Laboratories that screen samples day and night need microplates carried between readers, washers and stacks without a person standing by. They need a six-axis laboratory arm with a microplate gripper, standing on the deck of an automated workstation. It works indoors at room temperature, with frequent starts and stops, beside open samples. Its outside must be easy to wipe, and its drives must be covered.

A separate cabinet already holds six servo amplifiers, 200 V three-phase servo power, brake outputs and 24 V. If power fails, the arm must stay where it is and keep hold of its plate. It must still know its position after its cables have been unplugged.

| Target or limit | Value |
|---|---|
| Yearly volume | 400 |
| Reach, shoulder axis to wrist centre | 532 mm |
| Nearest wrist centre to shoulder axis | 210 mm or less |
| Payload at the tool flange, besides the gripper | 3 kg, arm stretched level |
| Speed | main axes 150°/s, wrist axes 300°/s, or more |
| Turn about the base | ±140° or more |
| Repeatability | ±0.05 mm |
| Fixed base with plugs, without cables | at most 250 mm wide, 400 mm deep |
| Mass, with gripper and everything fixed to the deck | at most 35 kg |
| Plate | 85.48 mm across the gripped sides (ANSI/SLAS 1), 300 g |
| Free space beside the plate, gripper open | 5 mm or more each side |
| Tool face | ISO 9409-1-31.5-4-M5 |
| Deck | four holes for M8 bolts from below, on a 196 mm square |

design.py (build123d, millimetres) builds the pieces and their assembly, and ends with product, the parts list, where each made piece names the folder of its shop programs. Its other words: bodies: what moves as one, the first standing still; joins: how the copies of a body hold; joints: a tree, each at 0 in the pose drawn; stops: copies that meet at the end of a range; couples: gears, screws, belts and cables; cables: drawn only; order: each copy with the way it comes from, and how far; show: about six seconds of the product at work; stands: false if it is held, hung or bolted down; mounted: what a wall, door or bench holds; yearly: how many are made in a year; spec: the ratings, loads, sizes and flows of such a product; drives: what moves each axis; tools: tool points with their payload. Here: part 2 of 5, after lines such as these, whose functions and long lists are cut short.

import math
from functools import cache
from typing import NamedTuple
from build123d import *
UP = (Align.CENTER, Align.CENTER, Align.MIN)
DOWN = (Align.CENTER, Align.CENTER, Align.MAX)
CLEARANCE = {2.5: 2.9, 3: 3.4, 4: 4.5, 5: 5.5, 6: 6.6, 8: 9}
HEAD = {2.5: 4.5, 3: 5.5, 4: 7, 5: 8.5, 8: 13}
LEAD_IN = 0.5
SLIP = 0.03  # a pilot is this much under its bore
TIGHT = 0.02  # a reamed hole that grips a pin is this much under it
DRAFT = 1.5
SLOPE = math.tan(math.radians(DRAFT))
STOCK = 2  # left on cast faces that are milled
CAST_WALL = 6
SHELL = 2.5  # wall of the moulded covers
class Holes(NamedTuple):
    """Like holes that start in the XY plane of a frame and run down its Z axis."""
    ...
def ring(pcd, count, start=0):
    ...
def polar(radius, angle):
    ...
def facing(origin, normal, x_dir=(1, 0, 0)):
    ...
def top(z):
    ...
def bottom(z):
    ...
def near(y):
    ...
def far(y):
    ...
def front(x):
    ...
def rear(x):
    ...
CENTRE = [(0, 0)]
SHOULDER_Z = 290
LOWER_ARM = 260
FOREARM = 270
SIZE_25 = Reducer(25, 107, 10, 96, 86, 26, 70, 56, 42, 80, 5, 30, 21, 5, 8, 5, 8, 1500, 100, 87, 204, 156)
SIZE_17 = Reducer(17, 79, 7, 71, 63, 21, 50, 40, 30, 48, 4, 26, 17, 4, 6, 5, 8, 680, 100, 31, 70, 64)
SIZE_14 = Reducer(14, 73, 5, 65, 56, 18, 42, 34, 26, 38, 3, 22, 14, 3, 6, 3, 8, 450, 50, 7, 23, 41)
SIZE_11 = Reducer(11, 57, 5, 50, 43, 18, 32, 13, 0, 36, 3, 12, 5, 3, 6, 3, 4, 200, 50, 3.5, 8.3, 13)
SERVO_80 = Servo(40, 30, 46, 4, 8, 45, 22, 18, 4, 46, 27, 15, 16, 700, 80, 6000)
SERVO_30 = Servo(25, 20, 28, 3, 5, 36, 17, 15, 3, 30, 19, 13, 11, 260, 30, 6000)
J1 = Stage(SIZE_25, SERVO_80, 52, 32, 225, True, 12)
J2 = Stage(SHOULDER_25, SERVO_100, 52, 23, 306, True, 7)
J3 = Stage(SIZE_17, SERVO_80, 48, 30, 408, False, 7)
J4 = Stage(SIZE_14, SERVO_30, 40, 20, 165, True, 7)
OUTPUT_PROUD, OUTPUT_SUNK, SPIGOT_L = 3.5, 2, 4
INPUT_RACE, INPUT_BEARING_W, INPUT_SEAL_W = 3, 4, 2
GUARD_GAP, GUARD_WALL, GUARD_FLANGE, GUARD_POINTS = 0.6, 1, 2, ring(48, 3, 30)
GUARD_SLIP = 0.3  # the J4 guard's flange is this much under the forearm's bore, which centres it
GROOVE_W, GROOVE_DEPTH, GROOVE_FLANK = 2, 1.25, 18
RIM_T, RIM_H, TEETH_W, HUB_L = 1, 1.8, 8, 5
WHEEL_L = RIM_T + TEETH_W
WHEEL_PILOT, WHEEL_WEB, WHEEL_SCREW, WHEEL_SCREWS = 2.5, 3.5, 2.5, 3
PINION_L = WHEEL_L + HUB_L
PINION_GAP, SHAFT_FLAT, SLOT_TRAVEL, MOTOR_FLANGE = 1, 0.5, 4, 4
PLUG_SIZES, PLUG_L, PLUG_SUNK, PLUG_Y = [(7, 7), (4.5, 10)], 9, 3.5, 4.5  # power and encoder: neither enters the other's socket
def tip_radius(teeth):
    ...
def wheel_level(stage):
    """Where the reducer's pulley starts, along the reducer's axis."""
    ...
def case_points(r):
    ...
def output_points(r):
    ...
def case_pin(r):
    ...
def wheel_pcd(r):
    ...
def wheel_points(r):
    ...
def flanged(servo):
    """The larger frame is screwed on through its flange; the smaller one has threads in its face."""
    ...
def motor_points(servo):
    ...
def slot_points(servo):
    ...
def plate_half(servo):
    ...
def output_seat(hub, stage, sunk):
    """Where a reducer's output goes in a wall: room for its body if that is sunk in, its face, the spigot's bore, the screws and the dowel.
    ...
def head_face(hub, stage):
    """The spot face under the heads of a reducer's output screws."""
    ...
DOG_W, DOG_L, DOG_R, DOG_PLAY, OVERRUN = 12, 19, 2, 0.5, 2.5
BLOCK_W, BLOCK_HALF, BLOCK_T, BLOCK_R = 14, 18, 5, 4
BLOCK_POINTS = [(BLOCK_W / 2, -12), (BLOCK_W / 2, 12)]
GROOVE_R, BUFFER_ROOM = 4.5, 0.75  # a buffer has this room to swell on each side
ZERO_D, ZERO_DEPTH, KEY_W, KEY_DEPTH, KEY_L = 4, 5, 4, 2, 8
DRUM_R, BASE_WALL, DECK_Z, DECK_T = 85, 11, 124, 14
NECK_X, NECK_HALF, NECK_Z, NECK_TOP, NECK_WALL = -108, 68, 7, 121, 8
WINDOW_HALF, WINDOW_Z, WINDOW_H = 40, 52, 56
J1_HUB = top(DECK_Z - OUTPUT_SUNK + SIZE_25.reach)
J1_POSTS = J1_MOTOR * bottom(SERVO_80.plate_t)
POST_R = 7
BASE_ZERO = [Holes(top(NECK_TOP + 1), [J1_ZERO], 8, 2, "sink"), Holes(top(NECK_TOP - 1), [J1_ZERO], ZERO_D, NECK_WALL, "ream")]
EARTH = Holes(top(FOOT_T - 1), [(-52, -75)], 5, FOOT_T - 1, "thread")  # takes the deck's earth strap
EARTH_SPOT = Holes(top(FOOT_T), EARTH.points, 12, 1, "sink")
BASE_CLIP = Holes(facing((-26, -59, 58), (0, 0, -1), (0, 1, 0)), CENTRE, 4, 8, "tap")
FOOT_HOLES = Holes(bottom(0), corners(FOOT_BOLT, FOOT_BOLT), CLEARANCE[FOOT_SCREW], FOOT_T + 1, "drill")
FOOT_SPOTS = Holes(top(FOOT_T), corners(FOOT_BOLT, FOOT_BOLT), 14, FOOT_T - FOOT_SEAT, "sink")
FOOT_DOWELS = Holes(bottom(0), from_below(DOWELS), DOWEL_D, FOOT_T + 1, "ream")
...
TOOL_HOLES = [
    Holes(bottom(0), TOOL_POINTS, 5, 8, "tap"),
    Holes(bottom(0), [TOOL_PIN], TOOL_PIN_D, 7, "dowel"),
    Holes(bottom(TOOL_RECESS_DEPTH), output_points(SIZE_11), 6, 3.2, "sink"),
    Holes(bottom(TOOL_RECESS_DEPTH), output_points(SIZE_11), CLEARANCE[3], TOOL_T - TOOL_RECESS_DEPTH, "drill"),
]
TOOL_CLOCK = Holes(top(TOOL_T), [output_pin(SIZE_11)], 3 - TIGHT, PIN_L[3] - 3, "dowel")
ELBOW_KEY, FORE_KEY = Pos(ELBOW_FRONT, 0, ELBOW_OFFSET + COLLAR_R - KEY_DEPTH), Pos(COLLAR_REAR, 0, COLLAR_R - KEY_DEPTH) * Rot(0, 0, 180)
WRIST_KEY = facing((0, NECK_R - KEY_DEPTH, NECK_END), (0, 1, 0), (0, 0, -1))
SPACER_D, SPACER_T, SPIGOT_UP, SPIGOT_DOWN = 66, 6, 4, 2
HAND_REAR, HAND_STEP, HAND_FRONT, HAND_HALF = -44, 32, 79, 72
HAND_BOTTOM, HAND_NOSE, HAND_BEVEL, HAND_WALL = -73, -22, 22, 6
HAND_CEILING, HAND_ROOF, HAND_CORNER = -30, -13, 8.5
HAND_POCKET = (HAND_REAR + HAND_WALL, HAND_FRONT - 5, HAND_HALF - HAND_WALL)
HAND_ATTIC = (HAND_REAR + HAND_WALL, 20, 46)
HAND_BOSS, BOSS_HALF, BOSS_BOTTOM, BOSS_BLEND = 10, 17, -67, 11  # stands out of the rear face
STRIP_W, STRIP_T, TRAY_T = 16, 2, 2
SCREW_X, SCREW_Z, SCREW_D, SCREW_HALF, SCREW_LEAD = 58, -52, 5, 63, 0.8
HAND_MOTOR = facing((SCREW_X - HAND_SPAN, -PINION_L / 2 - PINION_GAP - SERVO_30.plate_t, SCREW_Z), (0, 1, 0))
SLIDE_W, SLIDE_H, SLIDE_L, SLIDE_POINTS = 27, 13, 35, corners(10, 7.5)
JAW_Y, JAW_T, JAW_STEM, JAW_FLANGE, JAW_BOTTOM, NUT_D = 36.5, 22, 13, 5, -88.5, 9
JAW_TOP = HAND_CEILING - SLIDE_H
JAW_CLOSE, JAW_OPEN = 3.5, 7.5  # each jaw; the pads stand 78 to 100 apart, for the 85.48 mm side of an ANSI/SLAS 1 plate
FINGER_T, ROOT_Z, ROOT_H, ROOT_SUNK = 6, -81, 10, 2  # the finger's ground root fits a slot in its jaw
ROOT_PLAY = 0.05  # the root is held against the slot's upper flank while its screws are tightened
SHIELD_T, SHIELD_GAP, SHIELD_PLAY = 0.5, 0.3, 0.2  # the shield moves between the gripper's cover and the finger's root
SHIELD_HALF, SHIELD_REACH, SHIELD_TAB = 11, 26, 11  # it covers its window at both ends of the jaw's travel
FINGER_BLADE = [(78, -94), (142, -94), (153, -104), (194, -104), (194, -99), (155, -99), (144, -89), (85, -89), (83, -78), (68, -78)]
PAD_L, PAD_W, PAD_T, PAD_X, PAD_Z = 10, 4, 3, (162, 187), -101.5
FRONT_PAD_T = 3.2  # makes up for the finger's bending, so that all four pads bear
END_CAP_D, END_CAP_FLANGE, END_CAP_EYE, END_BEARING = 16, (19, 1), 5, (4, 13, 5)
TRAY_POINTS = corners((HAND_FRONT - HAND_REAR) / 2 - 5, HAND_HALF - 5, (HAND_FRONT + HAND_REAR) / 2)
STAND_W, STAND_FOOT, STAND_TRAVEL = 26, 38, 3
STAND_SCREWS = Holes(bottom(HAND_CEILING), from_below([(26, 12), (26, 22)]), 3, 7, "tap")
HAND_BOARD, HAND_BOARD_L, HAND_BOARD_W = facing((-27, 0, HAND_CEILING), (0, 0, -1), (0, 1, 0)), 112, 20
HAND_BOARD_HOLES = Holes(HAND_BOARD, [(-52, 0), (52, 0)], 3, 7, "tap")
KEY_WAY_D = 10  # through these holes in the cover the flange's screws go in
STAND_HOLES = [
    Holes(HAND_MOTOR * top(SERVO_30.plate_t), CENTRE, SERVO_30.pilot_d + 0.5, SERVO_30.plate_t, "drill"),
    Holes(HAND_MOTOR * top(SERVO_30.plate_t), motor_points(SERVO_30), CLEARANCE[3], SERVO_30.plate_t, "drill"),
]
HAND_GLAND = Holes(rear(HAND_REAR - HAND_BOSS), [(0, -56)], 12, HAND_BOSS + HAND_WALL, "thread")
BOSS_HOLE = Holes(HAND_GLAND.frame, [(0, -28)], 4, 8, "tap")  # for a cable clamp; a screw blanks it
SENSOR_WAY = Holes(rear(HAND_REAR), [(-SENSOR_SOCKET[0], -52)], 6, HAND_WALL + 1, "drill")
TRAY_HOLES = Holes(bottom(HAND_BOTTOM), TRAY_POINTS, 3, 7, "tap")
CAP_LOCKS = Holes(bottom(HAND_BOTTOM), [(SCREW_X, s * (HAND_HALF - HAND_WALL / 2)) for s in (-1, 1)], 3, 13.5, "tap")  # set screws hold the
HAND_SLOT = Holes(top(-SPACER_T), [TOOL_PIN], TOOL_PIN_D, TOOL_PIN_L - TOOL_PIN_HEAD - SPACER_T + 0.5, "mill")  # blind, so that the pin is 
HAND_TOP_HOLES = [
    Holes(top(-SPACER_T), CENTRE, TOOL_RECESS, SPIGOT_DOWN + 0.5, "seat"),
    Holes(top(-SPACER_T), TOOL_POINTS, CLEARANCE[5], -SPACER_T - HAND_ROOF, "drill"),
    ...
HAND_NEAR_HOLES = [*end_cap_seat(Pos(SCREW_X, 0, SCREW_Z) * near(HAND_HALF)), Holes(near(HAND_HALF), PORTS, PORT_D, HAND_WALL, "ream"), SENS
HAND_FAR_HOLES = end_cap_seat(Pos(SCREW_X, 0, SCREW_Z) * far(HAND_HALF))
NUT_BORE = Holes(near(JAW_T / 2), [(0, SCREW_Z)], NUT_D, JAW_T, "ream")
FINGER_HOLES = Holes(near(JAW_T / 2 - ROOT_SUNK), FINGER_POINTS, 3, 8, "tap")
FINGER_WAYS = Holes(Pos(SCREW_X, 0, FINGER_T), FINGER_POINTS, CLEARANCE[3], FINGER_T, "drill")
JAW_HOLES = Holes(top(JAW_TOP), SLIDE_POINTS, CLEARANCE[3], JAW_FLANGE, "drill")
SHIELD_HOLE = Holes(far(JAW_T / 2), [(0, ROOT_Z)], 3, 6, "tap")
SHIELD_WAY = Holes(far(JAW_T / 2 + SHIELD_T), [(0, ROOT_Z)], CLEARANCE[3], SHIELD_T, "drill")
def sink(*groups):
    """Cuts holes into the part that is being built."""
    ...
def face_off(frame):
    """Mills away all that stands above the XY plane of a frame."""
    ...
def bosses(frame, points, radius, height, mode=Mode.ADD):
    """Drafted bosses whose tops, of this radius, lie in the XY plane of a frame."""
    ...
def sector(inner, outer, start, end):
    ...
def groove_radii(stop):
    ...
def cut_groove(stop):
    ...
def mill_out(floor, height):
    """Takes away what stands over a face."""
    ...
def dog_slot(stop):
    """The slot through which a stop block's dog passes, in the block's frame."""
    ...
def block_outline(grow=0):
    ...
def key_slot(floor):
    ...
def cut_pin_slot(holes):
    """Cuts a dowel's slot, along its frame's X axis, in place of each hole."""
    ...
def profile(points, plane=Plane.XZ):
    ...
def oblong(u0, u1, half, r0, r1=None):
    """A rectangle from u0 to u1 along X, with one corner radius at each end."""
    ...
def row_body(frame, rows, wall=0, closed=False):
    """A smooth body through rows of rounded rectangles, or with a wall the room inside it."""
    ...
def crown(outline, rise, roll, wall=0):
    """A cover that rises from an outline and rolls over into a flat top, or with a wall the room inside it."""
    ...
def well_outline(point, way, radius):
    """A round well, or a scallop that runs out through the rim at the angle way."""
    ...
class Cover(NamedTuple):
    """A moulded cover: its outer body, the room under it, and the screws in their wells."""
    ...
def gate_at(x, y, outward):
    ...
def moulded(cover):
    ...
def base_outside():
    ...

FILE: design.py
@cache
def base_room():
    """The room for the J1 motor and the harness; the pad under the reducer's screws runs up into the ceilings of drum and neck."""
    ceiling, neck_ceiling = DECK_Z - DECK_T, NECK_TOP - NECK_WALL
    with BuildPart() as room:
        with Locations(top(-STOCK)):
            Cone(DRUM_R - BASE_WALL, DRUM_R - BASE_WALL - ceiling * SLOPE, ceiling + STOCK, align=UP)
        fillet(room.edges().group_by(Axis.Z)[-1], 4)
        extrude(top(NECK_Z + NECK_WALL) * oblong(NECK_X + NECK_WALL, 0, NECK_HALF - NECK_WALL, 5), amount=NECK_TOP - NECK_Z - 2 * NECK_WALL, taper=0.6)
        bosses(bottom(ceiling - 2.5), CENTRE, 35, neck_ceiling - ceiling + 4, Mode.SUBTRACT)
        bosses(J1_POSTS * top(STOCK), slot_points(SERVO_80), POST_R, 22, Mode.SUBTRACT)
        bosses(BASE_CLIP.frame, CENTRE, 9, 60, Mode.SUBTRACT)
    return room.part


def cable_window():
    return Pos(0, WINDOW_Z) * oblong(-WINDOW_HALF, WINDOW_HALF, WINDOW_H / 2, 10)


def make_base():
    with BuildPart() as base:
        add(base_outside())
        add(base_room(), mode=Mode.SUBTRACT)
        for frame in (bottom(0), top(DECK_Z), rear(NECK_X)):
            face_off(frame)
        extrude(rear(NECK_X) * cable_window(), amount=-NECK_WALL - 2, mode=Mode.SUBTRACT)
        sink(*output_seat(J1_HUB, J1, 0), head_face(J1_HUB, J1), POST_FACES, POST_HOLES)
        sink(FOOT_SPOTS, FOOT_HOLES, FOOT_DOWELS, EARTH_SPOT, EARTH, NECK_HOLES, BASE_CLIP, *BASE_ZERO)
        cut_groove(J1_STOP)
    return base.part


def lid_outline(inset=0):
    with BuildSketch() as outline:
        Rectangle(2 * (BOX_HALF - inset), BOX_H - 2 * inset)
        chamfer(outline.vertices().group_by(Axis.Y)[-1], BOX_BEVEL - inset / 2)
        fillet(outline.vertices(), 3)
    return outline.face()


def box_opening():
    return BOX_MOUTH * oblong(BOX_WALL - BOX_HALF, BOX_HALF - BOX_WALL, BOX_H / 2 - BOX_WALL, 4)


@cache
def box_outside():
    with BuildPart() as box:
        extrude(BOX_MOUTH * lid_outline(), amount=-BOX_L - 2 * STOCK, taper=DRAFT)
    return box.part


@cache
def box_room():
    """The room for the receptacles' leads and the battery."""
    depth = BOX_L - BOX_WALL + 0.5
    with BuildPart() as room:
        extrude(box_opening(), amount=-depth, taper=DRAFT)
        fillet(room.faces().sort_by(Axis.X)[-1].edges(), 2.5)
        bosses(rear(BOX_REAR - STOCK - 1), LID_POINTS, 5.5, depth + 2, Mode.SUBTRACT)
        bosses(BOARD * top(STOCK), BOARD_FACES.points, 4.5, BOARD_LIFT + STOCK, Mode.SUBTRACT)
        extrude(rear(NECK_X + STOCK) * cable_window(), amount=BOX_WALL + 2 * STOCK, taper=-3)
    return room.part


def make_connector_box():
    with BuildPart() as box:
        add(box_outside())
        add(box_room(), mode=Mode.SUBTRACT)
        face_off(rear(BOX_REAR))
        face_off(front(NECK_X))
        sink(BOX_SPOTS, BOX_HOLES, LID_HOLES, BOARD_FACES, BOARD_HOLES, EARTH_STUD)
    return box.part


def make_connector_plate():
    with BuildPart() as plate:
        with BuildSketch():
            add(lid_outline(1))
            with Locations((-SOCKET_Y, 0), (SOCKET_Y, 0)):
                RectangleRounded(*SOCKET_CUT, 2, mode=Mode.SUBTRACT)
            with Locations(*[(y, z - BOX_Z) for y, z in LID_POINTS]):
                Circle(CLEARANCE[4] / 2, mode=Mode.SUBTRACT)
        extrude(amount=LID_T)
        sink(SOCKET_HOLES)
    return plate.part


def make_battery_board():
    """Joins the six encoders' leads to the signal receptacle and to the cell's 3.6 V."""
    with BuildPart() as board:
        with BuildSketch():
            Rectangle(BOARD_L, BOARD_W)
            with Locations(*BOARD_POINTS):
                Circle(1.6, mode=Mode.SUBTRACT)
            with Locations(*[(x, CELL_Y + y) for x, y in HOLDER_PEGS]):
                Circle(PEG_D / 2, mode=Mode.SUBTRACT)
        extrude(amount=BOARD_T)
    return board.part


# ---------------------------------------------------------------- turret
def turntable_outline():
    """Radius and height round the turntable's section, from the top of its bore."""
    bore, register, c = SIZE_25.body_d / 2, REGISTER_R - 0.05, LEAD_IN
    return [
        (bore, TABLE_HUB_Z - c), (bore + c, TABLE_HUB_Z), (TABLE_HUB_R - c, TABLE_HUB_Z), (TABLE_HUB_R, TABLE_HUB_Z - c), (TABLE_HUB_R, TABLE_TOP),
        (register - c, TABLE_TOP), (register, TABLE_TOP - c), (register, SKIRT_Z), (TABLE_R, SKIRT_Z), (TABLE_R, TABLE_Z + c), (TABLE_R - c, TABLE_Z), (bore, TABLE_Z),
    ]


def make_turntable():
    """Carries the J1 reducer's case and the turret."""
    with BuildPart() as table:
        revolve(profile(turntable_outline()), axis=Axis.Z)
        sink(*TABLE_HOLES, TABLE_SINKS)
        mill_out(J1_BLOCK * top(-DOG_L) * dog_slot(J1_STOP), DOG_L)
    return table.part


def dog_outline(stop):
    return oblong(0, stop.outer - stop.inner, DOG_W / 2 - SLIP, DOG_R)


BLOCK_HOLES = Holes(top(BLOCK_T), BLOCK_POINTS, CLEARANCE[5], BLOCK_T, "drill")


def stop_block(stop):
    """Its seat lies on z = 0, and X points away from the joint's axis."""
    with BuildPart() as block:
        extrude(block_outline(), amount=BLOCK_T)
        extrude(dog_outline(stop), amount=-DOG_L)
        chamfer(block.edges().group_by(Axis.Z)[0], LEAD_IN)
        sink(BLOCK_HOLES)
    return block.part


def make_stop_block():
    return stop_block(J2_STOP)


def make_elbow_stop_block():
    return stop_block(J3_STOP)


BUFFER_T = {J1_STOP: 6, J2_STOP: 8, J3_STOP: 8}


def buffer(stop):
    """It lies in the groove's end; the dog's middle meets it on the X axis."""
    inner, outer = groove_radii(stop)
    with BuildPart() as pad:
        with BuildSketch() as outline:
            add(sector(inner + BUFFER_ROOM, outer - BUFFER_ROOM, 0, stop.pad))
            fillet(outline.vertices().filter_by(lambda v: v.Y > 1), GROOVE_R - BUFFER_ROOM)
            Rectangle(3 * outer, DOG_W, mode=Mode.SUBTRACT)
        extrude(amount=BUFFER_T[stop])
    return pad.part


def make_swivel_buffer():
    return buffer(J1_STOP)


def make_shoulder_buffer():
    return buffer(J2_STOP)


def make_elbow_buffer():
    return buffer(J3_STOP)


def guard(stage, flange_d):
    """A sleeve that keeps the harness off a reducer's input shaft and pulley; its flange lies on the case's boss."""
    r, lip = stage.reducer, 0.4
    way = min(r.bore, wheel_pcd(r) - HEAD[WHEEL_SCREW])  # through the shaft and between the heads of the pulley's screws
    outside, length = way / 2 - GUARD_GAP, r.flange_t + r.boss_h - wheel_level(stage) + WHEEL_L + 2
    inside = outside - GUARD_WALL
    with BuildPart() as sleeve:
        with BuildSketch(Plane.XZ) as section:
            Polygon((inside, -length), (outside, -length), (outside, 0), (flange_d / 2, 0), (flange_d / 2, GUARD_FLANGE), (inside, GUARD_FLANGE), align=None)
            fillet(section.vertices().sort_by_distance((inside, GUARD_FLANGE))[0], GUARD_FLANGE)
            fillet(section.vertices().group_by(Axis.Y)[0], lip)
        revolve(axis=Axis.Z)
        if stage is J1:
            sink(Holes(top(GUARD_FLANGE), GUARD_POINTS, CLEARANCE[3], GUARD_FLANGE, "drill"))
    return sleeve.part


def make_swivel_guard():
    return guard(J1, 56)


def make_roll_guard():
    return guard(J4, SIZE_14.boss_d - GUARD_SLIP)


def make_swivel_ring():
    with BuildPart() as seal:
        with BuildSketch():
            Circle(RING_D / 2)
            Circle(RING_BORE / 2, mode=Mode.SUBTRACT)
        extrude(amount=RING_T)
    return seal.part


@cache
def turret_form(wall):
    """The turret's outer body, or with a wall the room inside it."""
    r, foot = TURRET_R - wall, SKIRT_Z - STOCK
    with BuildPart() as body:
        with BuildSketch(Plane.XZ) as section:
            with BuildLine():
                lip = (REGISTER_R - 2.5, foot + 6) if wall else (SKIRT_R, SKIRT_Z + SKIRT_T)
                Polyline(lip, (lip[0], foot), (0, foot), (0, CONE_TOP - wall + 2), (CONE_R - wall / 2, CONE_TOP - wall), (r, TURRET_SHOULDER - wall / 3), (r, SKIRT_TOP))
                RadiusArc((r, SKIRT_TOP), lip, -90 if wall else -FLARE_R)
            make_face()
            fillet(section.vertices().filter_by(lambda v: abs(v.Y - TURRET_SHOULDER + wall / 3) < 0.01), 24 - wall)
        revolve(axis=Axis.Z)
        for side in (near, far):
            with BuildSketch(Plane(top(SHOULDER_Z) * side(BARREL_HALF - wall + 0.3))):
                Circle(RELIEF_R + wall)
                Rectangle(240, 2 * (SHOULDER_Z - RELIEF_Z + wall))
            extrude(amount=40, taper=-DRAFT, mode=Mode.SUBTRACT)
        with BuildPart(mode=Mode.PRIVATE) as barrel:
            with BuildSketch(Plane.XZ) as arch:
                with Locations((0, SHOULDER_Z)):
                    Circle(BARREL_R - wall)
            extrude(arch.sketch, amount=BARREL_HALF - wall, both=True, taper=DRAFT)
            ends = barrel.faces().filter_by(Axis.Y)
            fillet(ends.edges(), BARREL_EDGE - wall)
            if wall:
                extrude(top(CONE_TOP - 12) * oblong(-BARREL_THROAT, BARREL_THROAT, BARREL_HALF - wall - 1.5, 7), amount=24)
        add(barrel.part)
        with BuildPart(mode=Mode.PRIVATE) as back:
            x = BACK_X + BACK_WALL if wall else BACK_X - 2.5
            with BuildSketch(Plane.XZ) as side_view:
                with Locations((x, BACK_TOP - wall + 1)):
                    RectangleRounded(46, 92 if wall else 106, 4, align=(Align.MIN, Align.MAX))
            extrude(side_view.sketch, amount=BACK_HALF - wall, both=True, taper=DRAFT)
            fillet(back.faces().filter_by(Axis.Y).edges(), 2.5)
        add(back.part)
        if wall:
            for inner_face in (near(TURRET_INNER), far(J2_WALL_Y)):
                bosses(top(SHOULDER_Z) * inner_face * bottom(0), CENTRE, SIDE_BOSS_R, 12, Mode.SUBTRACT)
            bosses(top(SHOULDER_Z) * near(GROOVE_BACK) * bottom(0), CENTRE, BARREL_R - 4, 10, Mode.SUBTRACT)
            for port in KEY_PORTS:
                bosses(port.frame * bottom(-KEY_PORT_L), CENTRE, 7, 14, Mode.SUBTRACT)
    return body.part


def hatch_outline(inset=0):
    return oblong(inset - BACK_HALF + 4, BACK_HALF - 4 - inset, HATCH_H / 2 - 3 - inset, 10 - inset)


def hatch_window():
    return HATCH * oblong(-HATCH_WINDOW[0] / 2, HATCH_WINDOW[0] / 2, HATCH_WINDOW[1] / 2, 9)


def make_turret():
    with BuildPart() as turret:
        add(turret_form(0))
        add(turret_form(CAST_WALL), mode=Mode.SUBTRACT)
        face_off(bottom(SKIRT_Z))
        with Locations(HATCH * Pos(0, -HATCH_H / 2)):
            Box(2 * BACK_HALF + 10, HATCH_H + 20, 5, align=(Align.CENTER, Align.MIN, Align.MIN), mode=Mode.SUBTRACT)
        extrude(hatch_window(), amount=-BACK_WALL - 2, mode=Mode.SUBTRACT)
        sink(SKIRT_REGISTER, SKIRT_WELLS, SKIRT_HOLES, SKIRT_DOWEL, SKIRT_ZERO, HATCH_HOLES, JACK_PORT)
        sink(*TURRET_FAR_HOLES, *TURRET_NEAR_HOLES)
        cut_groove(J2_STOP)
    return turret.part


def hatch_cover():
    gate = gate_at(0, hatch_outline().bounding_box().min.Y, 270)
    return Cover(crown(hatch_outline, HATCH_RISE, 5), crown(hatch_outline, HATCH_RISE, 5, SHELL), HATCH_HOLES.points, [225, 315, 45, 135], 4, gate)


def make_turret_cover():
    return moulded(hatch_cover())


def bracket_outline():
    """The bracket from the near side: an arch over the J1 reducer, with a leaning gate for the J2 motor."""
    (inner, outer), half, roof = BRACKET_LEGS, J2.servo.side / 2 + 1.5, (J2.servo.side + SLOT_TRAVEL) / 2 + 1
    lean = math.tan(math.radians(J2_BELT_TILT))
    bar, gate = ([(J2_MOTOR * Pos(u, v)).position for v in across] for u, across in ((BRACKET_BAR, (41, -12)), (roof, (-half, half))))
    with BuildSketch() as outline:
        Polygon(
            (inner, TABLE_TOP), (outer, TABLE_TOP), (outer, BRACKET_KNEE), *[(p.X, p.Z) for p in bar], (-outer, bar[1].Z), (-outer, TABLE_TOP), (-inner, TABLE_TOP),
            (-inner, gate[0].Z - (gate[0].X + inner) / lean), *[(p.X, p.Z) for p in gate], (gate[1].X - (gate[1].Z - BRACKET_ARCH) * lean, BRACKET_ARCH), (inner, BRACKET_ARCH),
            align=None,
        )
        fillet(outline.vertices().filter_by(lambda v: v.Y > TABLE_TOP + 1), 5)
    return outline.face()


def plate_recess():
    """Guides the J2 motor's plate along the belt."""
    reach = (J2.servo.plate_l + SLOT_TRAVEL) / 2 + 0.5
    return J2_MOTOR * oblong(-reach, reach, plate_half(J2.servo) + 0.3, 5)


def make_motor_bracket():
    """Stands doweled on the turntable, holds the J2 motor across the turret and leads its heat away."""
    with BuildPart() as bracket:
        extrude(near(-BRACKET_Y[0]) * bracket_outline(), amount=BRACKET_Y[1] - BRACKET_Y[0], dir=(0, 1, 0))
        mill_out(plate_recess(), BRACKET_Y[1])
        sink(*BRACKET_FEET, BRACKET_THREADS, TURRET_CLIP, TURRET_STUD, JACK)
        cut_pin_slot(BRACKET_SLOT)
    return bracket.part


# ---------------------------------------------------------------- lower arm
def arm_outline(inset=0):
    """The lower arm from the side: two round ends, blended into a straight waist."""
    r0, r1, w, blend = SHOULDER_R - inset, ELBOW_R - inset, WAIST - inset, BLEND_R + inset
    t0, t1 = (math.sqrt((r + blend) ** 2 - (w + blend) ** 2) for r in (r0, r1))
    low = Vector(w + blend, t0).normalized() * r0
    high = Vector(0, LOWER_ARM) + Vector(w + blend, -t1).normalized() * r1
    with BuildSketch() as outline:
        with BuildLine():
            for s in (1, -1):
                RadiusArc((s * low.X, low.Y), (s * w, t0), s * blend)
                Line((s * w, t0), (s * w, LOWER_ARM - t1))
                RadiusArc((s * w, LOWER_ARM - t1), (s * high.X, high.Y), s * blend)
            ThreePointArc((-low.X, low.Y), (0, -r0), (low.X, low.Y))
            ThreePointArc((-high.X, high.Y), (0, LOWER_ARM + r1), (high.X, high.Y))
        make_face()
    face = outline.face()
    return face if face.normal_at().Z > 0 else -face


def trunk_outline(inset=0):
    """The box between the cheeks, scooped for the turret below and the elbow above."""
    with BuildSketch() as outline:
        with Locations((0, LOWER_ARM / 2 - 18)):
            Rectangle(2 * (TRUNK_HALF - inset), 150)
        Circle(LOW_GAP + inset, mode=Mode.SUBTRACT)
        with Locations((0, LOWER_ARM)):
            Circle(HIGH_GAP + inset, mode=Mode.SUBTRACT)
        with Locations(Pos(TRUNK_HALF, TRUNK_KNEE) * Rot(0, 0, TRUNK_RAKE) * Pos(-inset, 0)):
            Rectangle(TRUNK_HALF, LOWER_ARM, align=(Align.MIN, Align.CENTER), mode=Mode.SUBTRACT)
        fillet(outline.vertices(), 4 if inset else 5)
    return outline.face()

def cheek(side):
    """One cheek as cast: a tray with bosses for the cover and pads for what is screwed into it."""
    rim = ARM_RIM + STOCK
    with BuildPart() as part:
        extrude(side(CHEEK_IN) * arm_outline(-0.3), amount=rim - CHEEK_IN, taper=DRAFT)
        with BuildPart(mode=Mode.PRIVATE) as tray:
            extrude(side(CHEEK_FLOOR) * arm_outline(CAST_WALL), amount=rim - CHEEK_FLOOR + 1, taper=-2)
            fillet(tray.faces().filter_by(Axis.Y).sort_by_distance((0, 0, 0))[0].edges(), 3)
            bosses(side(rim + 2), COVER_POINTS, 5, rim - CHEEK_FLOOR + 3, Mode.SUBTRACT)
            if side is far:
                bosses(far(rim + 2), CENTRE, J2_PAD_R, rim - CHEEK_FLOOR + 3, Mode.SUBTRACT)
                bosses(far(CHEEK_SEAT + STOCK), [(0, LOWER_ARM)], SIZE_17.flange_d / 2, 5, Mode.SUBTRACT)
                bosses(J3_MOTOR * top(STOCK), slot_points(SERVO_80), 7, 8, Mode.SUBTRACT)
            else:
                bosses(near(CHEEK_SEAT + STOCK), [(0, 0), (0, LOWER_ARM)], ARM_TRUNNION.flange_d / 2 + 3.5, 5, Mode.SUBTRACT)
                bosses(near(CHEEK_SEAT + STOCK), ARM_PADS, 7, 5, Mode.SUBTRACT)
                bosses(near(CHEEK_SEAT + STOCK), ARM_ZEROS.points, 4, 5, Mode.SUBTRACT)
                for block in ARM_BLOCKS:
                    extrude(block * top(STOCK) * block_outline(0.5), amount=-5, taper=-3, mode=Mode.SUBTRACT)
        add(tray.part, mode=Mode.SUBTRACT)
    return part.part


def motor_window():
    return Pos(0, -J3_PAD, 0) * J3_MOTOR * oblong(*MOTOR_WINDOW, 4)


@cache
def arm_outside():
    with BuildPart() as body:
        add(cheek(near))
        add(cheek(far))
        extrude(near(0) * trunk_outline(), amount=CHEEK_IN + 1, both=True)
        inner_faces = body.faces().filter_by(Axis.Y).filter_by(lambda face: abs(abs(face.center().Y) - CHEEK_IN) < 0.01)
        fillet([edge for face in inner_faces for edge in face.inner_wires()[0].edges()], 3)
    return body.part


@cache
def arm_room():
    """The room for the J3 motor, with a window in each cheek."""
    with BuildPart() as room:
        extrude(near(0) * trunk_outline(CAST_WALL), amount=CHEEK_IN, both=True)
        fillet(room.faces().filter_by(Axis.Y).edges(), 3)
        extrude(motor_window(), amount=CHEEK_FLOOR + 6, both=True)
    return room.part


def make_lower_arm():
    with BuildPart() as arm:
        add(arm_outside())
        add(arm_room(), mode=Mode.SUBTRACT)
        face_off(near(ARM_RIM))
        face_off(far(ARM_RIM))
        sink(*ARM_FAR_HOLES, *ARM_NEAR_HOLES, *BRACE_HOLES)
        for block, stop in zip(ARM_BLOCKS, (J2_STOP, J3_STOP)):
            mill_out(block * block_outline(1.5), STOCK + 1)
            mill_out(block * top(-ARM_WEB - 1) * dog_slot(stop), ARM_WEB + 1)
    return arm.part


def arm_cover():
    ways = [270, 180, 0, 165, 15, 180, 0, 180, 0, 90]
    outside, room = crown(arm_outline, COVER_RISE, COVER_ROUND), crown(arm_outline, COVER_RISE, COVER_ROUND, SHELL)
    return Cover(outside, room, COVER_POINTS, ways, 4, gate_at(0, -SHOULDER_R, 270), extra_play=COVER_PLAY)


def make_arm_cover():
    return moulded(arm_cover())


def trunnion_outline(t):
    """Radius and height round a trunnion's section; its flange stands on z = 0."""
    bore, journal, pilot, flange, c = t.bore / 2, (t.bearing[0] + BEARING_GRIP) / 2, (t.pilot_d - SLIP) / 2, t.flange_d / 2, LEAD_IN
    collar, end, step = t.bearing_y - t.seat, t.bearing_y - t.seat - t.bearing[2], 1 - (ARM_WEB if t is ARM_TRUNNION else FORK_WEB)
    return [
        (bore, end + 1), (bore + 1, end), (journal - c, end), (journal, end + c), (journal, collar), (journal + 2, collar), (journal + 2, step),
        (pilot - c, step), (pilot, step + c), (pilot, 0), (flange, 0), (flange, t.flange_t - c), (flange - c, t.flange_t), (bore + 1, t.flange_t), (bore, t.flange_t - 1),
    ]


def trunnion_holes(t):
    return Holes(top(t.flange_t), trunnion_points(t), CLEARANCE[t.screw], t.flange_t, "drill")


def trunnion(t):
    with BuildPart() as stub:
        revolve(profile(trunnion_outline(t)), axis=Axis.Z)
        sink(trunnion_holes(t))
        if t.flange_d / 2 > TRUNNION_FLAT:  # the stop block lies against this flat
            split(bisect_by=Plane.YZ.offset(TRUNNION_FLAT), keep=Keep.BOTTOM)
    return stub.part


def make_arm_trunnion():
    return trunnion(ARM_TRUNNION)


def make_wrist_trunnion():
    return trunnion(WRIST_TRUNNION)


# ---------------------------------------------------------------- elbow
ALONG_ELBOW = facing((0, 0, 0), (1, 0, 0), (0, 0, 1))


@cache
def elbow_outside():
    return row_body(ALONG_ELBOW, ELBOW_ROWS)


@cache
def elbow_room():
    """The room for the J4 motor, its belt and the harness."""
    with BuildPart() as room:
        add(row_body(ALONG_ELBOW, ELBOW_ROWS, CAST_WALL))
        face_off(front(ELBOW_WALL_X))
        for side in (near, far):
            bosses(side(ELBOW_INNER) * bottom(0), CENTRE, 38, 18, Mode.SUBTRACT)
        bosses(near(GROOVE_BACK) * bottom(0), CENTRE, SIDE_BOSS_R + 5, 12, Mode.SUBTRACT)
        with Locations((RIB_X - STOCK, 0, RIB_Z)):
            Box(RIB_T + STOCK, 3 * COLLAR_R, COLLAR_R, align=(Align.MIN, Align.CENTER, Align.MIN), mode=Mode.SUBTRACT)
        bosses(rear(ELBOW_REAR - STOCK - 1), CAP_POINTS, 6, 18, Mode.SUBTRACT)
        bosses(J4_POSTS * top(STOCK), slot_points(SERVO_30), J4_POST_R, 20, Mode.SUBTRACT)
    return room.part


def rib_pad():
    return BREAK * Pos(0, -2) * oblong(-19, 36, 13, 6.5)


def make_elbow_housing():
    with BuildPart() as housing:
        add(elbow_outside())
        add(elbow_room(), mode=Mode.SUBTRACT)
        face_off(rear(ELBOW_REAR))
        face_off(front(ELBOW_FRONT))
        sink(*ELBOW_FRONT_HOLES, *ELBOW_REAR_HOLES, CAP_HOLES, J4_POST_HOLES, *ELBOW_FAR_HOLES, *ELBOW_NEAR_HOLES, *ELBOW_TOP_HOLES)
        cut_groove(J3_STOP)
        mill_out(rib_pad(), STOCK + 1)
        mill_out(key_slot(ELBOW_KEY), KEY_DEPTH + 1)
    return housing.part


def elbow_cover():
    upright = Rot(0, 0, 90)
    notches = [Solid.extrude_taper(top(z) * well_outline(p, w, HEAD[4] / 2), (0, 0, 30), -DRAFT) for p, (z, w) in zip(CAP_POINTS, CAP_NOTCHES)]
    outside, room = row_body(upright, CAP_ROWS), row_body(upright, CAP_ROWS, SHELL, closed=True)
    return Cover(outside, room, CAP_POINTS, [None] * 4, 4, gate_at(0, outside.bounding_box().min.Y, 270), notches)


def make_elbow_cover():
    return moulded(elbow_cover())


# ---------------------------------------------------------------- forearm
def fore_outline(inset=0):
    r = NOSE_R - inset
    with BuildSketch() as outline:
        with BuildLine():
            Polyline((FOREARM, r), (FORE_REAR + inset, r + 1), (FORE_REAR + inset, -r - 1), (FOREARM, -r))
            ThreePointArc((FOREARM, -r), (FOREARM + r, 0), (FOREARM, r))
        make_face()
        fillet(outline.vertices().group_by(Axis.X)[0], FORE_CORNER)
    face = outline.face()
    return face if face.normal_at().Z > 0 else -face


def fork_gap(reach=NOSE_R + 10):
    """The gap in which the wrist swings, from the side."""
    (x0, z0), (x1, z1) = THROAT
    with BuildSketch() as gap:
        Polygon((x0, -z0), (x0, -reach), (FOREARM + reach, -reach), (FOREARM + reach, reach), (x0, reach), (x0, z0), (x1, z1), (x1, -z1), align=None)
    return gap.face()


@cache
def forearm_outside():
    rim = FORE_RIM + STOCK
    with BuildPart() as body:
        extrude(near(0) * fore_outline(-1.2), amount=rim, both=True, taper=DRAFT)
        with BuildSketch():
            with BuildLine():
                knee, end = (COLLAR_KNEE, COLLAR_R - 0.5), (COLLAR_END, NOSE_R - 0.5)
                Polyline(end, (COLLAR_END, 0), (COLLAR_REAR - STOCK, 0), (COLLAR_REAR - STOCK, COLLAR_R), knee)
                RadiusArc(knee, end, 80)
            make_face()
        revolve(axis=Axis.X)
        for side in (near(FORK_FLOOR), Rot(180, 0, 0) * near(FORK_FLOOR)):
            with BuildPart(mode=Mode.SUBTRACT) as tray:
                extrude(side * fore_outline(FORE_RIM_W + 0.3), amount=rim - FORK_FLOOR + 1, taper=-2)
                fillet(tray.faces().filter_by(Axis.Y).sort_by(SortBy.AREA)[0].edges(), 2.5)
        for holes in (FORK_CLIP, FORE_STUD):
            bosses(holes.frame * top(STOCK), CENTRE, 6.5, 4)
    return body.part


@cache
def forearm_room():
    """The collar's pocket for the J4 reducer, and the room for the J5 motor."""
    (x0, _), (x1, z1) = THROAT
    mouth, wall, half = COLLAR_REAR - STOCK, J4_SEAT + J4_WALL, NOSE_R - CAST_WALL
    r = COLLAR_R - CAST_WALL
    with BuildPart() as room:
        section = [(mouth, 0), (mouth, r), (J4_SEAT - STOCK - 3, r - 0.5), (J4_SEAT - STOCK, r - 3.5), (J4_SEAT - STOCK, 16), (wall, 16), (wall, r - 6), (wall + 3, r - 3.5), (COLLAR_END, half - 2), (COLLAR_END + 6, FORK_IN - 2), (COLLAR_END + 6, 0)]
        revolve(profile(section, Plane.XY), axis=Axis.X)
        with BuildSketch(Plane.XZ) as side_view:
            Polygon((COLLAR_END + 4, -half), (x0 - 1, -half), (x1 - CAST_WALL, -z1 + 1.5), (x1 - CAST_WALL, z1 - 1.5), (x0 - 1, half), (COLLAR_END + 4, half), align=None)
            fillet(side_view.vertices(), 4)
        extrude(side_view.sketch, amount=FORK_IN, both=True, taper=0.6)
        bosses(FORE_CLIP.frame * top(STOCK), CENTRE, 5, FORK_IN - SMALL_CLIP.lift + STOCK + 1, Mode.SUBTRACT)
    return room.part


def forearm_windows():
    """The windows in the far and the near cheek, as they lie in the middle plane."""
    return Pos(0, -J5_MOTOR.position.Y, 0) * J5_MOTOR * oblong(*J5_WINDOW, 3), near(0) * oblong(*FORE_WINDOW, 8)


def top_box_pad():
    _, x0, x1, half, r = TOP_BOX_ROWS[0]
    return oblong(x0 - 1, x1 + 14, half + 1, r)


def j5_motor_pad():
    return oblong(-20, 20, SERVO_30.slot_y + 7, 5)


def make_forearm():
    with BuildPart() as arm:
        add(forearm_outside())
        add(forearm_room(), mode=Mode.SUBTRACT)
        extrude(near(0) * fork_gap(), amount=FORK_IN, both=True, mode=Mode.SUBTRACT)
        for window in forearm_windows():
            extrude(window, amount=FORE_RIM, mode=Mode.SUBTRACT)
        face_off(rear(COLLAR_REAR))
        for side in (near(FORE_RIM), Rot(180, 0, 0) * near(FORE_RIM)):
            extrude(side * fore_outline(-1), amount=STOCK + 1, mode=Mode.SUBTRACT)
        extrude(top(TOP_BOX_Z) * top_box_pad(), amount=4, mode=Mode.SUBTRACT)
        extrude(J5_MOTOR * j5_motor_pad(), amount=3, mode=Mode.SUBTRACT)
        sink(*FORE_REAR_HOLES, *FORE_FAR_HOLES, *FORE_NEAR_HOLES, FORE_CLIP, TOP_BOX_HOLES, USER_WAY)
        mill_out(key_slot(FORE_KEY), KEY_DEPTH + 1)
    return arm.part


def forearm_cover():
    gate = gate_at(FORE_REAR, 0, 180)
    return Cover(crown(fore_outline, FORE_RISE, FORE_ROUND), crown(fore_outline, FORE_RISE, FORE_ROUND, SHELL), FORE_POINTS, [225, 135, 270, 90, 0], 3, gate)


def make_forearm_cover():
    return moulded(forearm_cover())


def top_box_cover():
    gate = gate_at(TOP_BOX_ROWS[0][2], -BOOT_Y, 0)
    return Cover(row_body(top(0), TOP_BOX_ROWS), row_body(top(0), TOP_BOX_ROWS, SHELL, closed=True), TOP_BOX_POINTS, [None] * 2, 3, gate)


def boot_notch():
    """The arch in the top box's front wall that holds the cable boot."""
    r, lean = BOOT_D / 2, 0.3
    with BuildPart() as notch:
        with BuildSketch(Plane(front(TOP_BOX_ROWS[0][2] - 6) * Pos(BOOT_Y, 0))):
            with BuildLine():
                Polyline((-r, BOOT_Z), (-r - lean, 0), (r + lean, 0), (r, BOOT_Z))
                ThreePointArc((r, BOOT_Z), (0, BOOT_Z + r), (-r, BOOT_Z))
            make_face()
        extrude(amount=10, dir=(1, 0, 0))
    return notch.part


def make_top_box():
    with BuildPart() as box:
        add(moulded(top_box_cover()))
        add(boot_notch(), mode=Mode.SUBTRACT)
    return box.part


# ---------------------------------------------------------------- wrist
@cache
def wrist_outside():
    with BuildPart() as body:
        with BuildSketch(Plane.XZ) as side_view:
            Circle(WRIST_R + 0.5)
        extrude(side_view.sketch, amount=WRIST_HALF, both=True, taper=DRAFT)
        fillet(body.faces().filter_by(Axis.Y).edges(), WRIST_EDGE)
        Cylinder(NECK_R, STOCK - NECK_END, align=DOWN)
    return body.part


@cache
def wrist_room():
    """The room for the J6 motor and reducer."""
    shoulder, mouth = ADAPTER_Z + ADAPTER_T - STOCK, NECK_END - STOCK
    with BuildPart() as room:
        revolve(profile([(0, mouth), (J6_BORE / 2 - STOCK, mouth), (J6_BORE / 2 - STOCK, shoulder - 1), (J6_ROOM_R, shoulder), (J6_ROOM_R, -18), (0, -18)]), axis=Axis.Z)
        with BuildPart(mode=Mode.PRIVATE) as barrel:
            with BuildSketch(Plane.XZ) as side_view:
                Circle(WRIST_R - CAST_WALL)
            extrude(side_view.sketch, amount=22, taper=DRAFT)
            extrude(side_view.sketch, amount=-16, taper=DRAFT)
            fillet(barrel.faces().filter_by(Axis.Y).edges(), 3)
        add(barrel.part)
    return room.part


def make_wrist_housing():
    with BuildPart() as housing:
        add(wrist_outside())
        add(wrist_room(), mode=Mode.SUBTRACT)
        face_off(bottom(NECK_END))
        sink(WRIST_NECK_BORE, *WRIST_NECK_HOLES, *WRIST_FAR_HOLES, *WRIST_NEAR_HOLES)
        mill_out(key_slot(WRIST_KEY), KEY_DEPTH + 1)
    return housing.part


def make_lead_bush():
    """Grips the J6 motor's two leads in the wrist's side, so that the twist of J5 ends before their plugs."""
    with BuildPart() as bush:
        with BuildSketch():
            Circle(WRIST_TRUNNION.shoulder_d / 2)
            with Locations((-PLUG_Y, BUSH_RISE), (PLUG_Y, BUSH_RISE)):
                Circle(LEAD_D / 2, mode=Mode.SUBTRACT)
        extrude(amount=BUSH_T)
    return bush.part


def adapter_outline():
    boss, pilot, outside, c = SIZE_11.boss_d / 2, SERVO_30.pilot_d / 2 + SLIP / 2, (J6_BORE - 2 * SLIP) / 2, LEAD_IN
    gland, depth = SIZE_11.boss_d / 2 + 0.8 * O_RING, SIZE_11.boss_h + 0.5
    return [
        (pilot, ADAPTER_T), (pilot, depth), (boss, depth), (boss, 2), (gland, 2), (gland, 0),
        (outside - c, 0), (outside, c), (outside, ADAPTER_T - c), (outside - c, ADAPTER_T),
    ]


ADAPTER_HOLES = [
    Holes(bottom(0), case_points(SIZE_11), CLEARANCE[3], ADAPTER_T, "drill"),
    Holes(bottom(SIZE_11.boss_h + 0.5), ring(SERVO_30.pcd, 2, -45), 6, ADAPTER_WELL, "sink"),
    Holes(bottom(SIZE_11.boss_h + 0.5), ring(SERVO_30.pcd, 2, -45), CLEARANCE[3], ADAPTER_T, "drill"),
]
ADAPTER_SLOT = Holes(bottom(0), [case_pin(SIZE_11)], ADAPTER_PIN_D, ADAPTER_T, "mill")


def make_motor_adapter():
    """Centres the J6 motor on its reducer and holds the O-ring between them."""
    with BuildPart() as adapter:
        revolve(profile(adapter_outline()), axis=Axis.Z)
        sink(*ADAPTER_HOLES)
        cut_pin_slot(ADAPTER_SLOT)
    return adapter.part


def tool_flange_outline():
    recess, outside, pilot, back, c = TOOL_RECESS / 2, TOOL_D / 2, SIZE_11.out_d / 2 + SLIP / 2, TOOL_T + OUTPUT_SUNK, LEAD_IN
    return [
        (0, TOOL_RECESS_DEPTH), (recess, TOOL_RECESS_DEPTH), (recess, c), (recess + c, 0), (outside - c, 0), (outside, c),
        (outside, back - 1), (outside - c, back), (pilot + c, back), (pilot, back - c), (pilot, TOOL_T), (0, TOOL_T),
    ]


def make_tool_flange():
    with BuildPart() as flange:
        revolve(profile(tool_flange_outline()), axis=Axis.Z)
        sink(*TOOL_HOLES, TOOL_CLOCK)
    return flange.part


# ---------------------------------------------------------------- belt stages
def cut_teeth(teeth):
    """Round-bottomed grooves with flared flanks."""
    r = GROOVE_W / 2
    x, y = polar(r, 90 + GROOVE_FLANK)
    mouth = Vector(x, y) + Vector(polar(0.9, GROOVE_FLANK))
    with BuildSketch() as groove:
        with BuildLine():
            ThreePointArc((x, y), (-r, 0), (x, -y))
            Polyline((x, -y), (mouth.X, -mouth.Y), mouth, (x, y))
        make_face()
    with BuildSketch(Plane.XY.offset(RIM_T)) as grooves:
        with PolarLocations(tip_radius(teeth) - GROOVE_DEPTH + r, teeth):
            add(groove.sketch)
    extrude(grooves.sketch, amount=TEETH_W, dir=(0, 0, 1), mode=Mode.SUBTRACT)


def pinion_outline(teeth, servo):
    r, bore, hub = tip_radius(teeth), servo.shaft_d / 2 + SLIP / 3, servo.hub_d / 2
    return [(bore, 0), (r + RIM_H, 0), (r + RIM_H, RIM_T), (r, RIM_T), (r, WHEEL_L), (hub, WHEEL_L), (hub, PINION_L - 0.3), (hub - 0.3, PINION_L), (bore, PINION_L)]


def set_screw_hole(servo):
    return Holes(front(servo.hub_d / 2), [(0, WHEEL_L + HUB_L / 2)], 3, (servo.hub_d - servo.shaft_d) / 2, "thread")


def pinion(teeth, servo):
    with BuildPart() as pulley:
        revolve(profile(pinion_outline(teeth, servo)), axis=Axis.Z)
        cut_teeth(teeth)
        sink(set_screw_hole(servo))
    return pulley.part


def wheel_outline(stage):
    r, bore, pilot = tip_radius(stage.wheel), stage.reducer.bore / 2, stage.reducer.shaft_d / 2 + SLIP / 2
    well, seat = pilot + 1, WHEEL_PILOT + WHEEL_WEB
    return [
        (pilot + LEAD_IN, 0), (r + RIM_H, 0), (r + RIM_H, RIM_T), (r, RIM_T), (r, WHEEL_L), (well, WHEEL_L),
        (well, seat), (bore, seat), (bore, WHEEL_PILOT), (pilot, WHEEL_PILOT), (pilot, LEAD_IN),
    ]


def wheel_holes(stage):
    return Holes(top(WHEEL_PILOT + WHEEL_WEB), wheel_points(stage.reducer), 2.7, WHEEL_WEB, "drill")


def wheel(stage):
    with BuildPart() as pulley:
        revolve(profile(wheel_outline(stage)), axis=Axis.Z)
        cut_teeth(stage.wheel)
        sink(wheel_holes(stage))
    return pulley.part


def make_swivel_pinion():
    return pinion(J1.pinion, SERVO_80)


def make_shoulder_pinion():
    return pinion(J2.pinion, J2.servo)


def make_elbow_pinion():
    return pinion(J3.pinion, SERVO_80)


def make_wrist_pinion():
    return pinion(J4.pinion, SERVO_30)


def make_shoulder_pulley():
    return wheel(J2)


def make_elbow_pulley():
    return wheel(J3)


def make_wrist_pulley():
    return wheel(J4)


def motor_plate_outline(servo):
    with BuildSketch() as outline:
        RectangleRounded(servo.plate_l, 2 * plate_half(servo), 5)
        Circle(servo.pilot_d / 2 + 0.15, mode=Mode.SUBTRACT)
        with Locations(*slot_points(servo)):
            SlotCenterToCenter(SLOT_TRAVEL, CLEARANCE[servo.screw], mode=Mode.SUBTRACT)
    return outline.face()


def motor_plate_holes(servo):
    tapped = flanged(servo)
    return Holes(top(servo.plate_t), motor_points(servo), servo.screw if tapped else CLEARANCE[servo.screw], servo.plate_t, "thread" if tapped else "drill")


def motor_plate(servo):
    with BuildPart() as plate:
        extrude(motor_plate_outline(servo), amount=servo.plate_t)
        sink(motor_plate_holes(servo))
    return plate.part


def make_large_motor_plate():
    return motor_plate(SERVO_80)


def make_small_motor_plate():
    return motor_plate(SERVO_30)


# ---------------------------------------------------------------- gripper
def spacer_outline():
    spigot, outside, c = (TOOL_RECESS - SLIP) / 2, SPACER_D / 2, LEAD_IN
    low = -SPACER_T - SPIGOT_DOWN
    return [
        (0, low), (spigot - c, low), (spigot, low + c), (spigot, -SPACER_T), (outside - c, -SPACER_T), (outside, c - SPACER_T),
        (outside, -c), (outside - c, 0), (spigot, 0), (spigot, SPIGOT_UP - c), (spigot - c, SPIGOT_UP), (0, SPIGOT_UP),
    ]


SPACER_HOLES = [Holes(top(0), TOOL_POINTS, CLEARANCE[5], SPACER_T, "drill"), Holes(top(0), [TOOL_PIN], TOOL_PIN_D - TIGHT, SPACER_T, "ream")]


def make_gripper_adapter():
    with BuildPart() as adapter:
        revolve(profile(spacer_outline()), axis=Axis.Z)
        sink(*SPACER_HOLES)
    return adapter.part


def hand_outline():
    return oblong(HAND_REAR, HAND_FRONT, HAND_HALF, 3)


def bossed_outline():
    crest, root = HAND_REAR - HAND_BOSS, BOSS_HALF + HAND_BOSS
    with BuildSketch() as outline:
        add(hand_outline())
        Polygon((crest, -BOSS_HALF), (HAND_REAR, -root), (HAND_REAR, root), (crest, BOSS_HALF), align=None)
        fillet(outline.vertices().filter_by(lambda v: abs(v.Y) < root + 1), BOSS_BLEND)
    return outline.face()


def make_gripper_body():
    with BuildPart() as body:
        extrude(top(HAND_BOTTOM) * hand_outline(), amount=BOSS_BOTTOM - HAND_BOTTOM)
        extrude(top(BOSS_BOTTOM) * bossed_outline(), amount=-SPACER_T - BOSS_BOTTOM)
        for s in (-1, 1):
            bevel = [(s * (HAND_HALF + 1), -SPACER_T - HAND_BEVEL - 1), (s * (HAND_HALF + 1), 1 - SPACER_T), (s * (HAND_HALF - HAND_BEVEL - 1), 1 - SPACER_T)]
            extrude(profile(bevel, Plane.YZ.offset(HAND_REAR)), amount=HAND_FRONT - HAND_REAR, dir=(1, 0, 0), mode=Mode.SUBTRACT)
            with Locations((HAND_STEP + STRIP_W / 2, s * HAND_HALF, 0)):
                Box(STRIP_W, 2 * STRIP_T, -HAND_BOTTOM, align=DOWN, mode=Mode.SUBTRACT)
        with Locations((HAND_STEP, 0, HAND_NOSE)):
            Box(HAND_FRONT, 3 * HAND_HALF, -HAND_NOSE, align=(Align.MIN, Align.CENTER, Align.MIN), mode=Mode.SUBTRACT)
        for pocket, ceiling in ((HAND_POCKET, HAND_CEILING), (HAND_ATTIC, HAND_ROOF)):
            extrude(top(HAND_BOTTOM) * oblong(*pocket, HAND_CORNER), amount=ceiling - HAND_BOTTOM, mode=Mode.SUBTRACT)
        sink(*HAND_TOP_HOLES, *HAND_NEAR_HOLES, *HAND_FAR_HOLES, TRAY_HOLES, CAP_LOCKS, HAND_GLAND, BOSS_HOLE, SENSOR_WAY, STAND_SCREWS, HAND_BOARD_HOLES)
        cut_pin_slot(HAND_SLOT)
    return body.part


def tray_outline():
    with BuildSketch() as outline:
        add(hand_outline())
        for s in (-1, 1):
            with Locations((SCREW_X, s * (JAW_Y + (JAW_OPEN - JAW_CLOSE) / 2))):  # the ends of each window stop its jaw's buffers
                RectangleRounded(JAW_STEM + 3, JAW_T + 2 * PAD_T + JAW_OPEN + JAW_CLOSE, 1, mode=Mode.SUBTRACT)
        with Locations(*TOOL_POINTS):
            Circle(KEY_WAY_D / 2, mode=Mode.SUBTRACT)
        with Locations(*TRAY_POINTS):
            Circle(CLEARANCE[3] / 2, mode=Mode.SUBTRACT)
    return outline.face()


def make_gripper_cover():
    """Closes the gripper from below."""
    with BuildPart() as cover:
        extrude(tray_outline(), amount=TRAY_T)
    return cover.part


def stand_slot():
    with BuildSketch() as slot:
        SlotCenterToCenter(STAND_TRAVEL, CLEARANCE[3])
    return slot.face()

def make_gripper_stand():
    """Hangs the gripper's motor from the body's ceiling; its slots set the belt's tension."""
    t, face, x = SERVO_30.plate_t, HAND_MOTOR.position.Y, HAND_MOTOR.position.X
    with BuildPart() as stand:
        with BuildSketch(Plane.YZ.offset(x)) as section:
            with Locations((face, HAND_CEILING)):
                Rectangle(STAND_FOOT, HAND_CEILING - SCREW_Z + STAND_W / 2, align=(Align.MIN, Align.MAX))
            with Locations((face + t, HAND_CEILING - t)):
                Rectangle(STAND_FOOT, STAND_W * 2, align=(Align.MIN, Align.MAX), mode=Mode.SUBTRACT)
            for offset, radius in ((0, 2 * t), (t, t)):
                fillet(section.vertices().sort_by_distance((face + offset, HAND_CEILING - offset))[0], radius)
        extrude(amount=STAND_W / 2, both=True)
        sink(*STAND_HOLES)
        for point in STAND_SCREWS.points:
            mill_out(STAND_SCREWS.frame * Pos(point) * stand_slot(), t)
    return stand.part


def make_gripper_board():
    """Runs the gripper's motor, counts its turns and feeds the sensor."""
    with BuildPart() as board:
        with BuildSketch():
            Rectangle(HAND_BOARD_L, HAND_BOARD_W)
            with Locations(*HAND_BOARD_HOLES.points):
                Circle(1.6, mode=Mode.SUBTRACT)
        extrude(amount=BOARD_T)
    return board.part


def make_jaw():
    """Hangs under a guide carriage and carries a nut and a finger."""
    with BuildPart() as jaw:
        with Locations(top(JAW_TOP)):
            Box(SLIDE_W, JAW_T, JAW_FLANGE, align=DOWN)
            Box(JAW_STEM, JAW_T, JAW_TOP - JAW_BOTTOM, align=DOWN)
        with Locations(FINGER_HOLES.frame * Pos(0, ROOT_Z)):
            Box(SLIDE_W, ROOT_H, ROOT_SUNK, align=UP, mode=Mode.SUBTRACT)
        sink(NUT_BORE, FINGER_HOLES, JAW_HOLES, SHIELD_HOLE)
    return jaw.part


def make_jaw_shield():
    """Covers a jaw's window from below; its tab, bent out of the opening for the jaw, is screwed to the jaw's inner side."""
    t, face, high, low = SHIELD_T, JAW_T / 2, HAND_BOTTOM - TRAY_T - SHIELD_GAP, ROOT_Z - 4
    with BuildPart() as shield:
        with BuildSketch(Plane.YZ) as section:
            Polygon((face, low), (face + t, low), (face + t, high - t), (face + 3, high - t), (face + 3, high), (face, high), align=None)
            for offset, radius in ((0, 2 * t), (t, t)):
                fillet(section.vertices().sort_by_distance((face + offset, high - offset))[0], radius)
        extrude(amount=SHIELD_TAB / 2, both=True)
        with BuildSketch(Plane.XY.offset(high - t)):
            RectangleRounded(2 * SHIELD_HALF, 2 * SHIELD_REACH, 2)
            with Locations((0, t - SHIELD_PLAY / 2)):
                Rectangle(JAW_STEM + 2 * SHIELD_PLAY, JAW_T + SHIELD_PLAY + 2 * t, mode=Mode.SUBTRACT)
        extrude(amount=t)
        sink(SHIELD_WAY)
    return shield.part


def finger_outline(root=ROOT_H - ROOT_PLAY):
    low, high = ROOT_Z - root / 2, ROOT_Z + root / 2
    with BuildSketch() as outline:
        Polygon((50, high), (50, low), (76, low), *FINGER_BLADE, (66, high), align=None)
        fillet(outline.vertices(), 1.5)
    return outline.face()


def make_finger():
    with BuildPart() as finger:
        extrude(finger_outline(), amount=FINGER_T, dir=(0, 0, 1))
        sink(FINGER_WAYS)
    return finger.part


def grip_pad(thickness):
    with BuildPart() as pad:
        with BuildSketch():
            RectangleRounded(PAD_L, PAD_W, 1)
        extrude(amount=thickness)
    return pad.part


def make_grip_pad():
    return grip_pad(PAD_T)


def make_front_grip_pad():
    return grip_pad(FRONT_PAD_T)


def make_side_strip():
    with BuildPart() as strip:
        Box(STRIP_W - 0.4, HAND_NOSE - HAND_BOTTOM, STRIP_T, align=UP)
    return strip.part


def end_cap_outline():
    """The cap's outer face lies on z = 0."""
    eye, seat, body, flange = END_CAP_EYE / 2, (END_BEARING[1] + SLIP) / 2, (END_CAP_D - SLIP) / 2, END_CAP_FLANGE[0] / 2
    floor = SCREW_HALF - HAND_HALF
    end = floor - END_BEARING[2]
    return [
        (eye, 0), (flange, 0), (flange, -END_CAP_FLANGE[1]), (body, -END_CAP_FLANGE[1]), (body, end + 1), (body - 0.3, end),
        (seat + 0.3, end), (seat, end + 0.3), (seat, floor), (seat - 1, floor), (seat - 1, floor + 1), (eye, floor + 1),
    ]


def make_bearing_cap():
    with BuildPart() as cap:
        revolve(profile(end_cap_outline()), axis=Axis.Z)
    return cap.part


# ---------------------------------------------------------------- bought parts
BUTTON = {3: (5.7, 1.65), 4: (7.6, 2.2)}
LIP = 0.4  # a seal's lip is stretched this far by its shaft


@cache
def screw(kind, d, length):
    """ISO 4762 cap, ISO 7380 button or ISO 4026 set screw."""
    tip = 0.12 * d
    shank = [(0, -length), (d / 2 - tip, -length), (d / 2, tip - length), (d / 2, 0)]
    if kind == "Cap":
        r, high, key = HEAD[d] / 2, d, 0.8 * d
        head = [(r, 0), (r, 0.9 * d), (0.9 * r, d)]
    elif kind == "Button":
        r, high, key = BUTTON[d][0] / 2, BUTTON[d][1], 0.6 * d
        head = [(r, 0), (r, 0.15 * high), (0.85 * r, 0.55 * high), (0.45 * r, high)]
    else:
        high, key, head = 0, d / 2, []
    with BuildPart() as part:
        revolve(profile([*shank, *head, (0, high)]), axis=Axis.Z)
        with BuildSketch(Plane.XY.offset(high)):
            RegularPolygon(key / 2, 6, major_radius=False)
        extrude(amount=-0.45 * d, mode=Mode.SUBTRACT)
    return part.part


@cache
def tube(bore, outside, length, start=0):
    with BuildPart() as part:
        with BuildSketch(Plane.XY.offset(start)):
            Circle(outside / 2)
            if bore:
                Circle(bore / 2, mode=Mode.SUBTRACT)
        extrude(amount=length)
    return part.part


@cache
def dowel(d, length):
    with BuildPart() as pin:
        Cylinder(d / 2, length, align=UP)
        chamfer(pin.edges().filter_by(GeomType.CIRCLE), 0.5)
    return pin.part


def diamond_pin(d, length, head_l, diamond):
    """Its head is ground under its shank, and bears on two narrow lands across the line to the other pin or the pilot, which is its X axis."""
    along, across = diamond
    with BuildPart() as pin:
        add(dowel(d, length))
        with BuildSketch(mode=Mode.PRIVATE) as head:
            Polygon((along, 0), (0, across), (-along, 0), (0, -across), align=None)
            Circle((d - SLIP) / 2, mode=Mode.INTERSECT)
        with BuildSketch(Plane.XY.offset(length - head_l)):
            Circle(d)
            add(head.sketch, mode=Mode.SUBTRACT)
        extrude(amount=head_l, mode=Mode.SUBTRACT)
    return pin.part


def race(bearing):
    return bearing[0] + (bearing[1] - bearing[0]) / 3


def inner_ring(bearing):
    return tube(bearing[0], race(bearing) - 0.07, bearing[2])


@cache
def outer_ring(bearing):
    """With its balls and both seals or shields."""
    _, outside, width = bearing
    r0, r1, r2 = race(bearing) / 2, (race(bearing) + outside) / 4, outside / 2
    with BuildPart() as part:
        revolve(profile([(r0, 0.3), (r1, 0.3), (r1, 0), (r2, 0), (r2, width), (r1, width), (r1, width - 0.3), (r0, width - 0.3)]), axis=Axis.Z)
    return part.part


def lip_seal(shaft, outside, width, start=0):
    r0, r1 = shaft / 2, outside / 2
    wall = (r1 - r0) / 4
    with BuildPart() as seal:
        revolve(profile([(r, start + z) for r, z in [(r0 + wall / 2, 0), (r1, 0), (r1, width), (r1 - wall, width), (r1 - wall, wall), (r0 + wall, wall), (r0 + wall, 0.8 * width), (r0 - LIP, 0.8 * width), (r0 - LIP, 0.6 * width)]]), axis=Axis.Z)
    return seal.part


def o_ring():
    with BuildPart() as part:
        Torus((SIZE_11.boss_d + O_RING) / 2, O_RING / 2)
    return part.part


# The reducers
def cup_radius(r):
    return r.out_d / 2 - 3


def output_threads(r):
    return Holes(bottom(-r.reach), output_points(r), r.out_screw, 2 * r.out_screw, "drill")


def guard_threads(r):
    return Holes(top(r.flange_t + r.boss_h), GUARD_POINTS if r is SIZE_25 else [], 3, 5, "drill")


def shaft_end(stage):
    return bottom(wheel_level(stage) - WHEEL_PILOT) if stage.inboard else top(wheel_level(stage) + WHEEL_PILOT)


def shaft_threads(stage):
    return Holes(shaft_end(stage), wheel_points(stage.reducer), WHEEL_SCREW, 6, "drill")


def input_ends(r):
    """The outer faces of the input shaft's seals, in the case and in the output; a bearing lies behind each."""
    return bottom(r.flange_t + r.boss_h), top(1 - r.reach)


def input_bearing(r):
    return tube(r.shaft_d + 0.1, r.shaft_d + 2 * INPUT_RACE, INPUT_BEARING_W, INPUT_SEAL_W)


@cache
def input_seal(r):
    return lip_seal(r.shaft_d, r.shaft_d + 2 * INPUT_RACE, INPUT_SEAL_W)
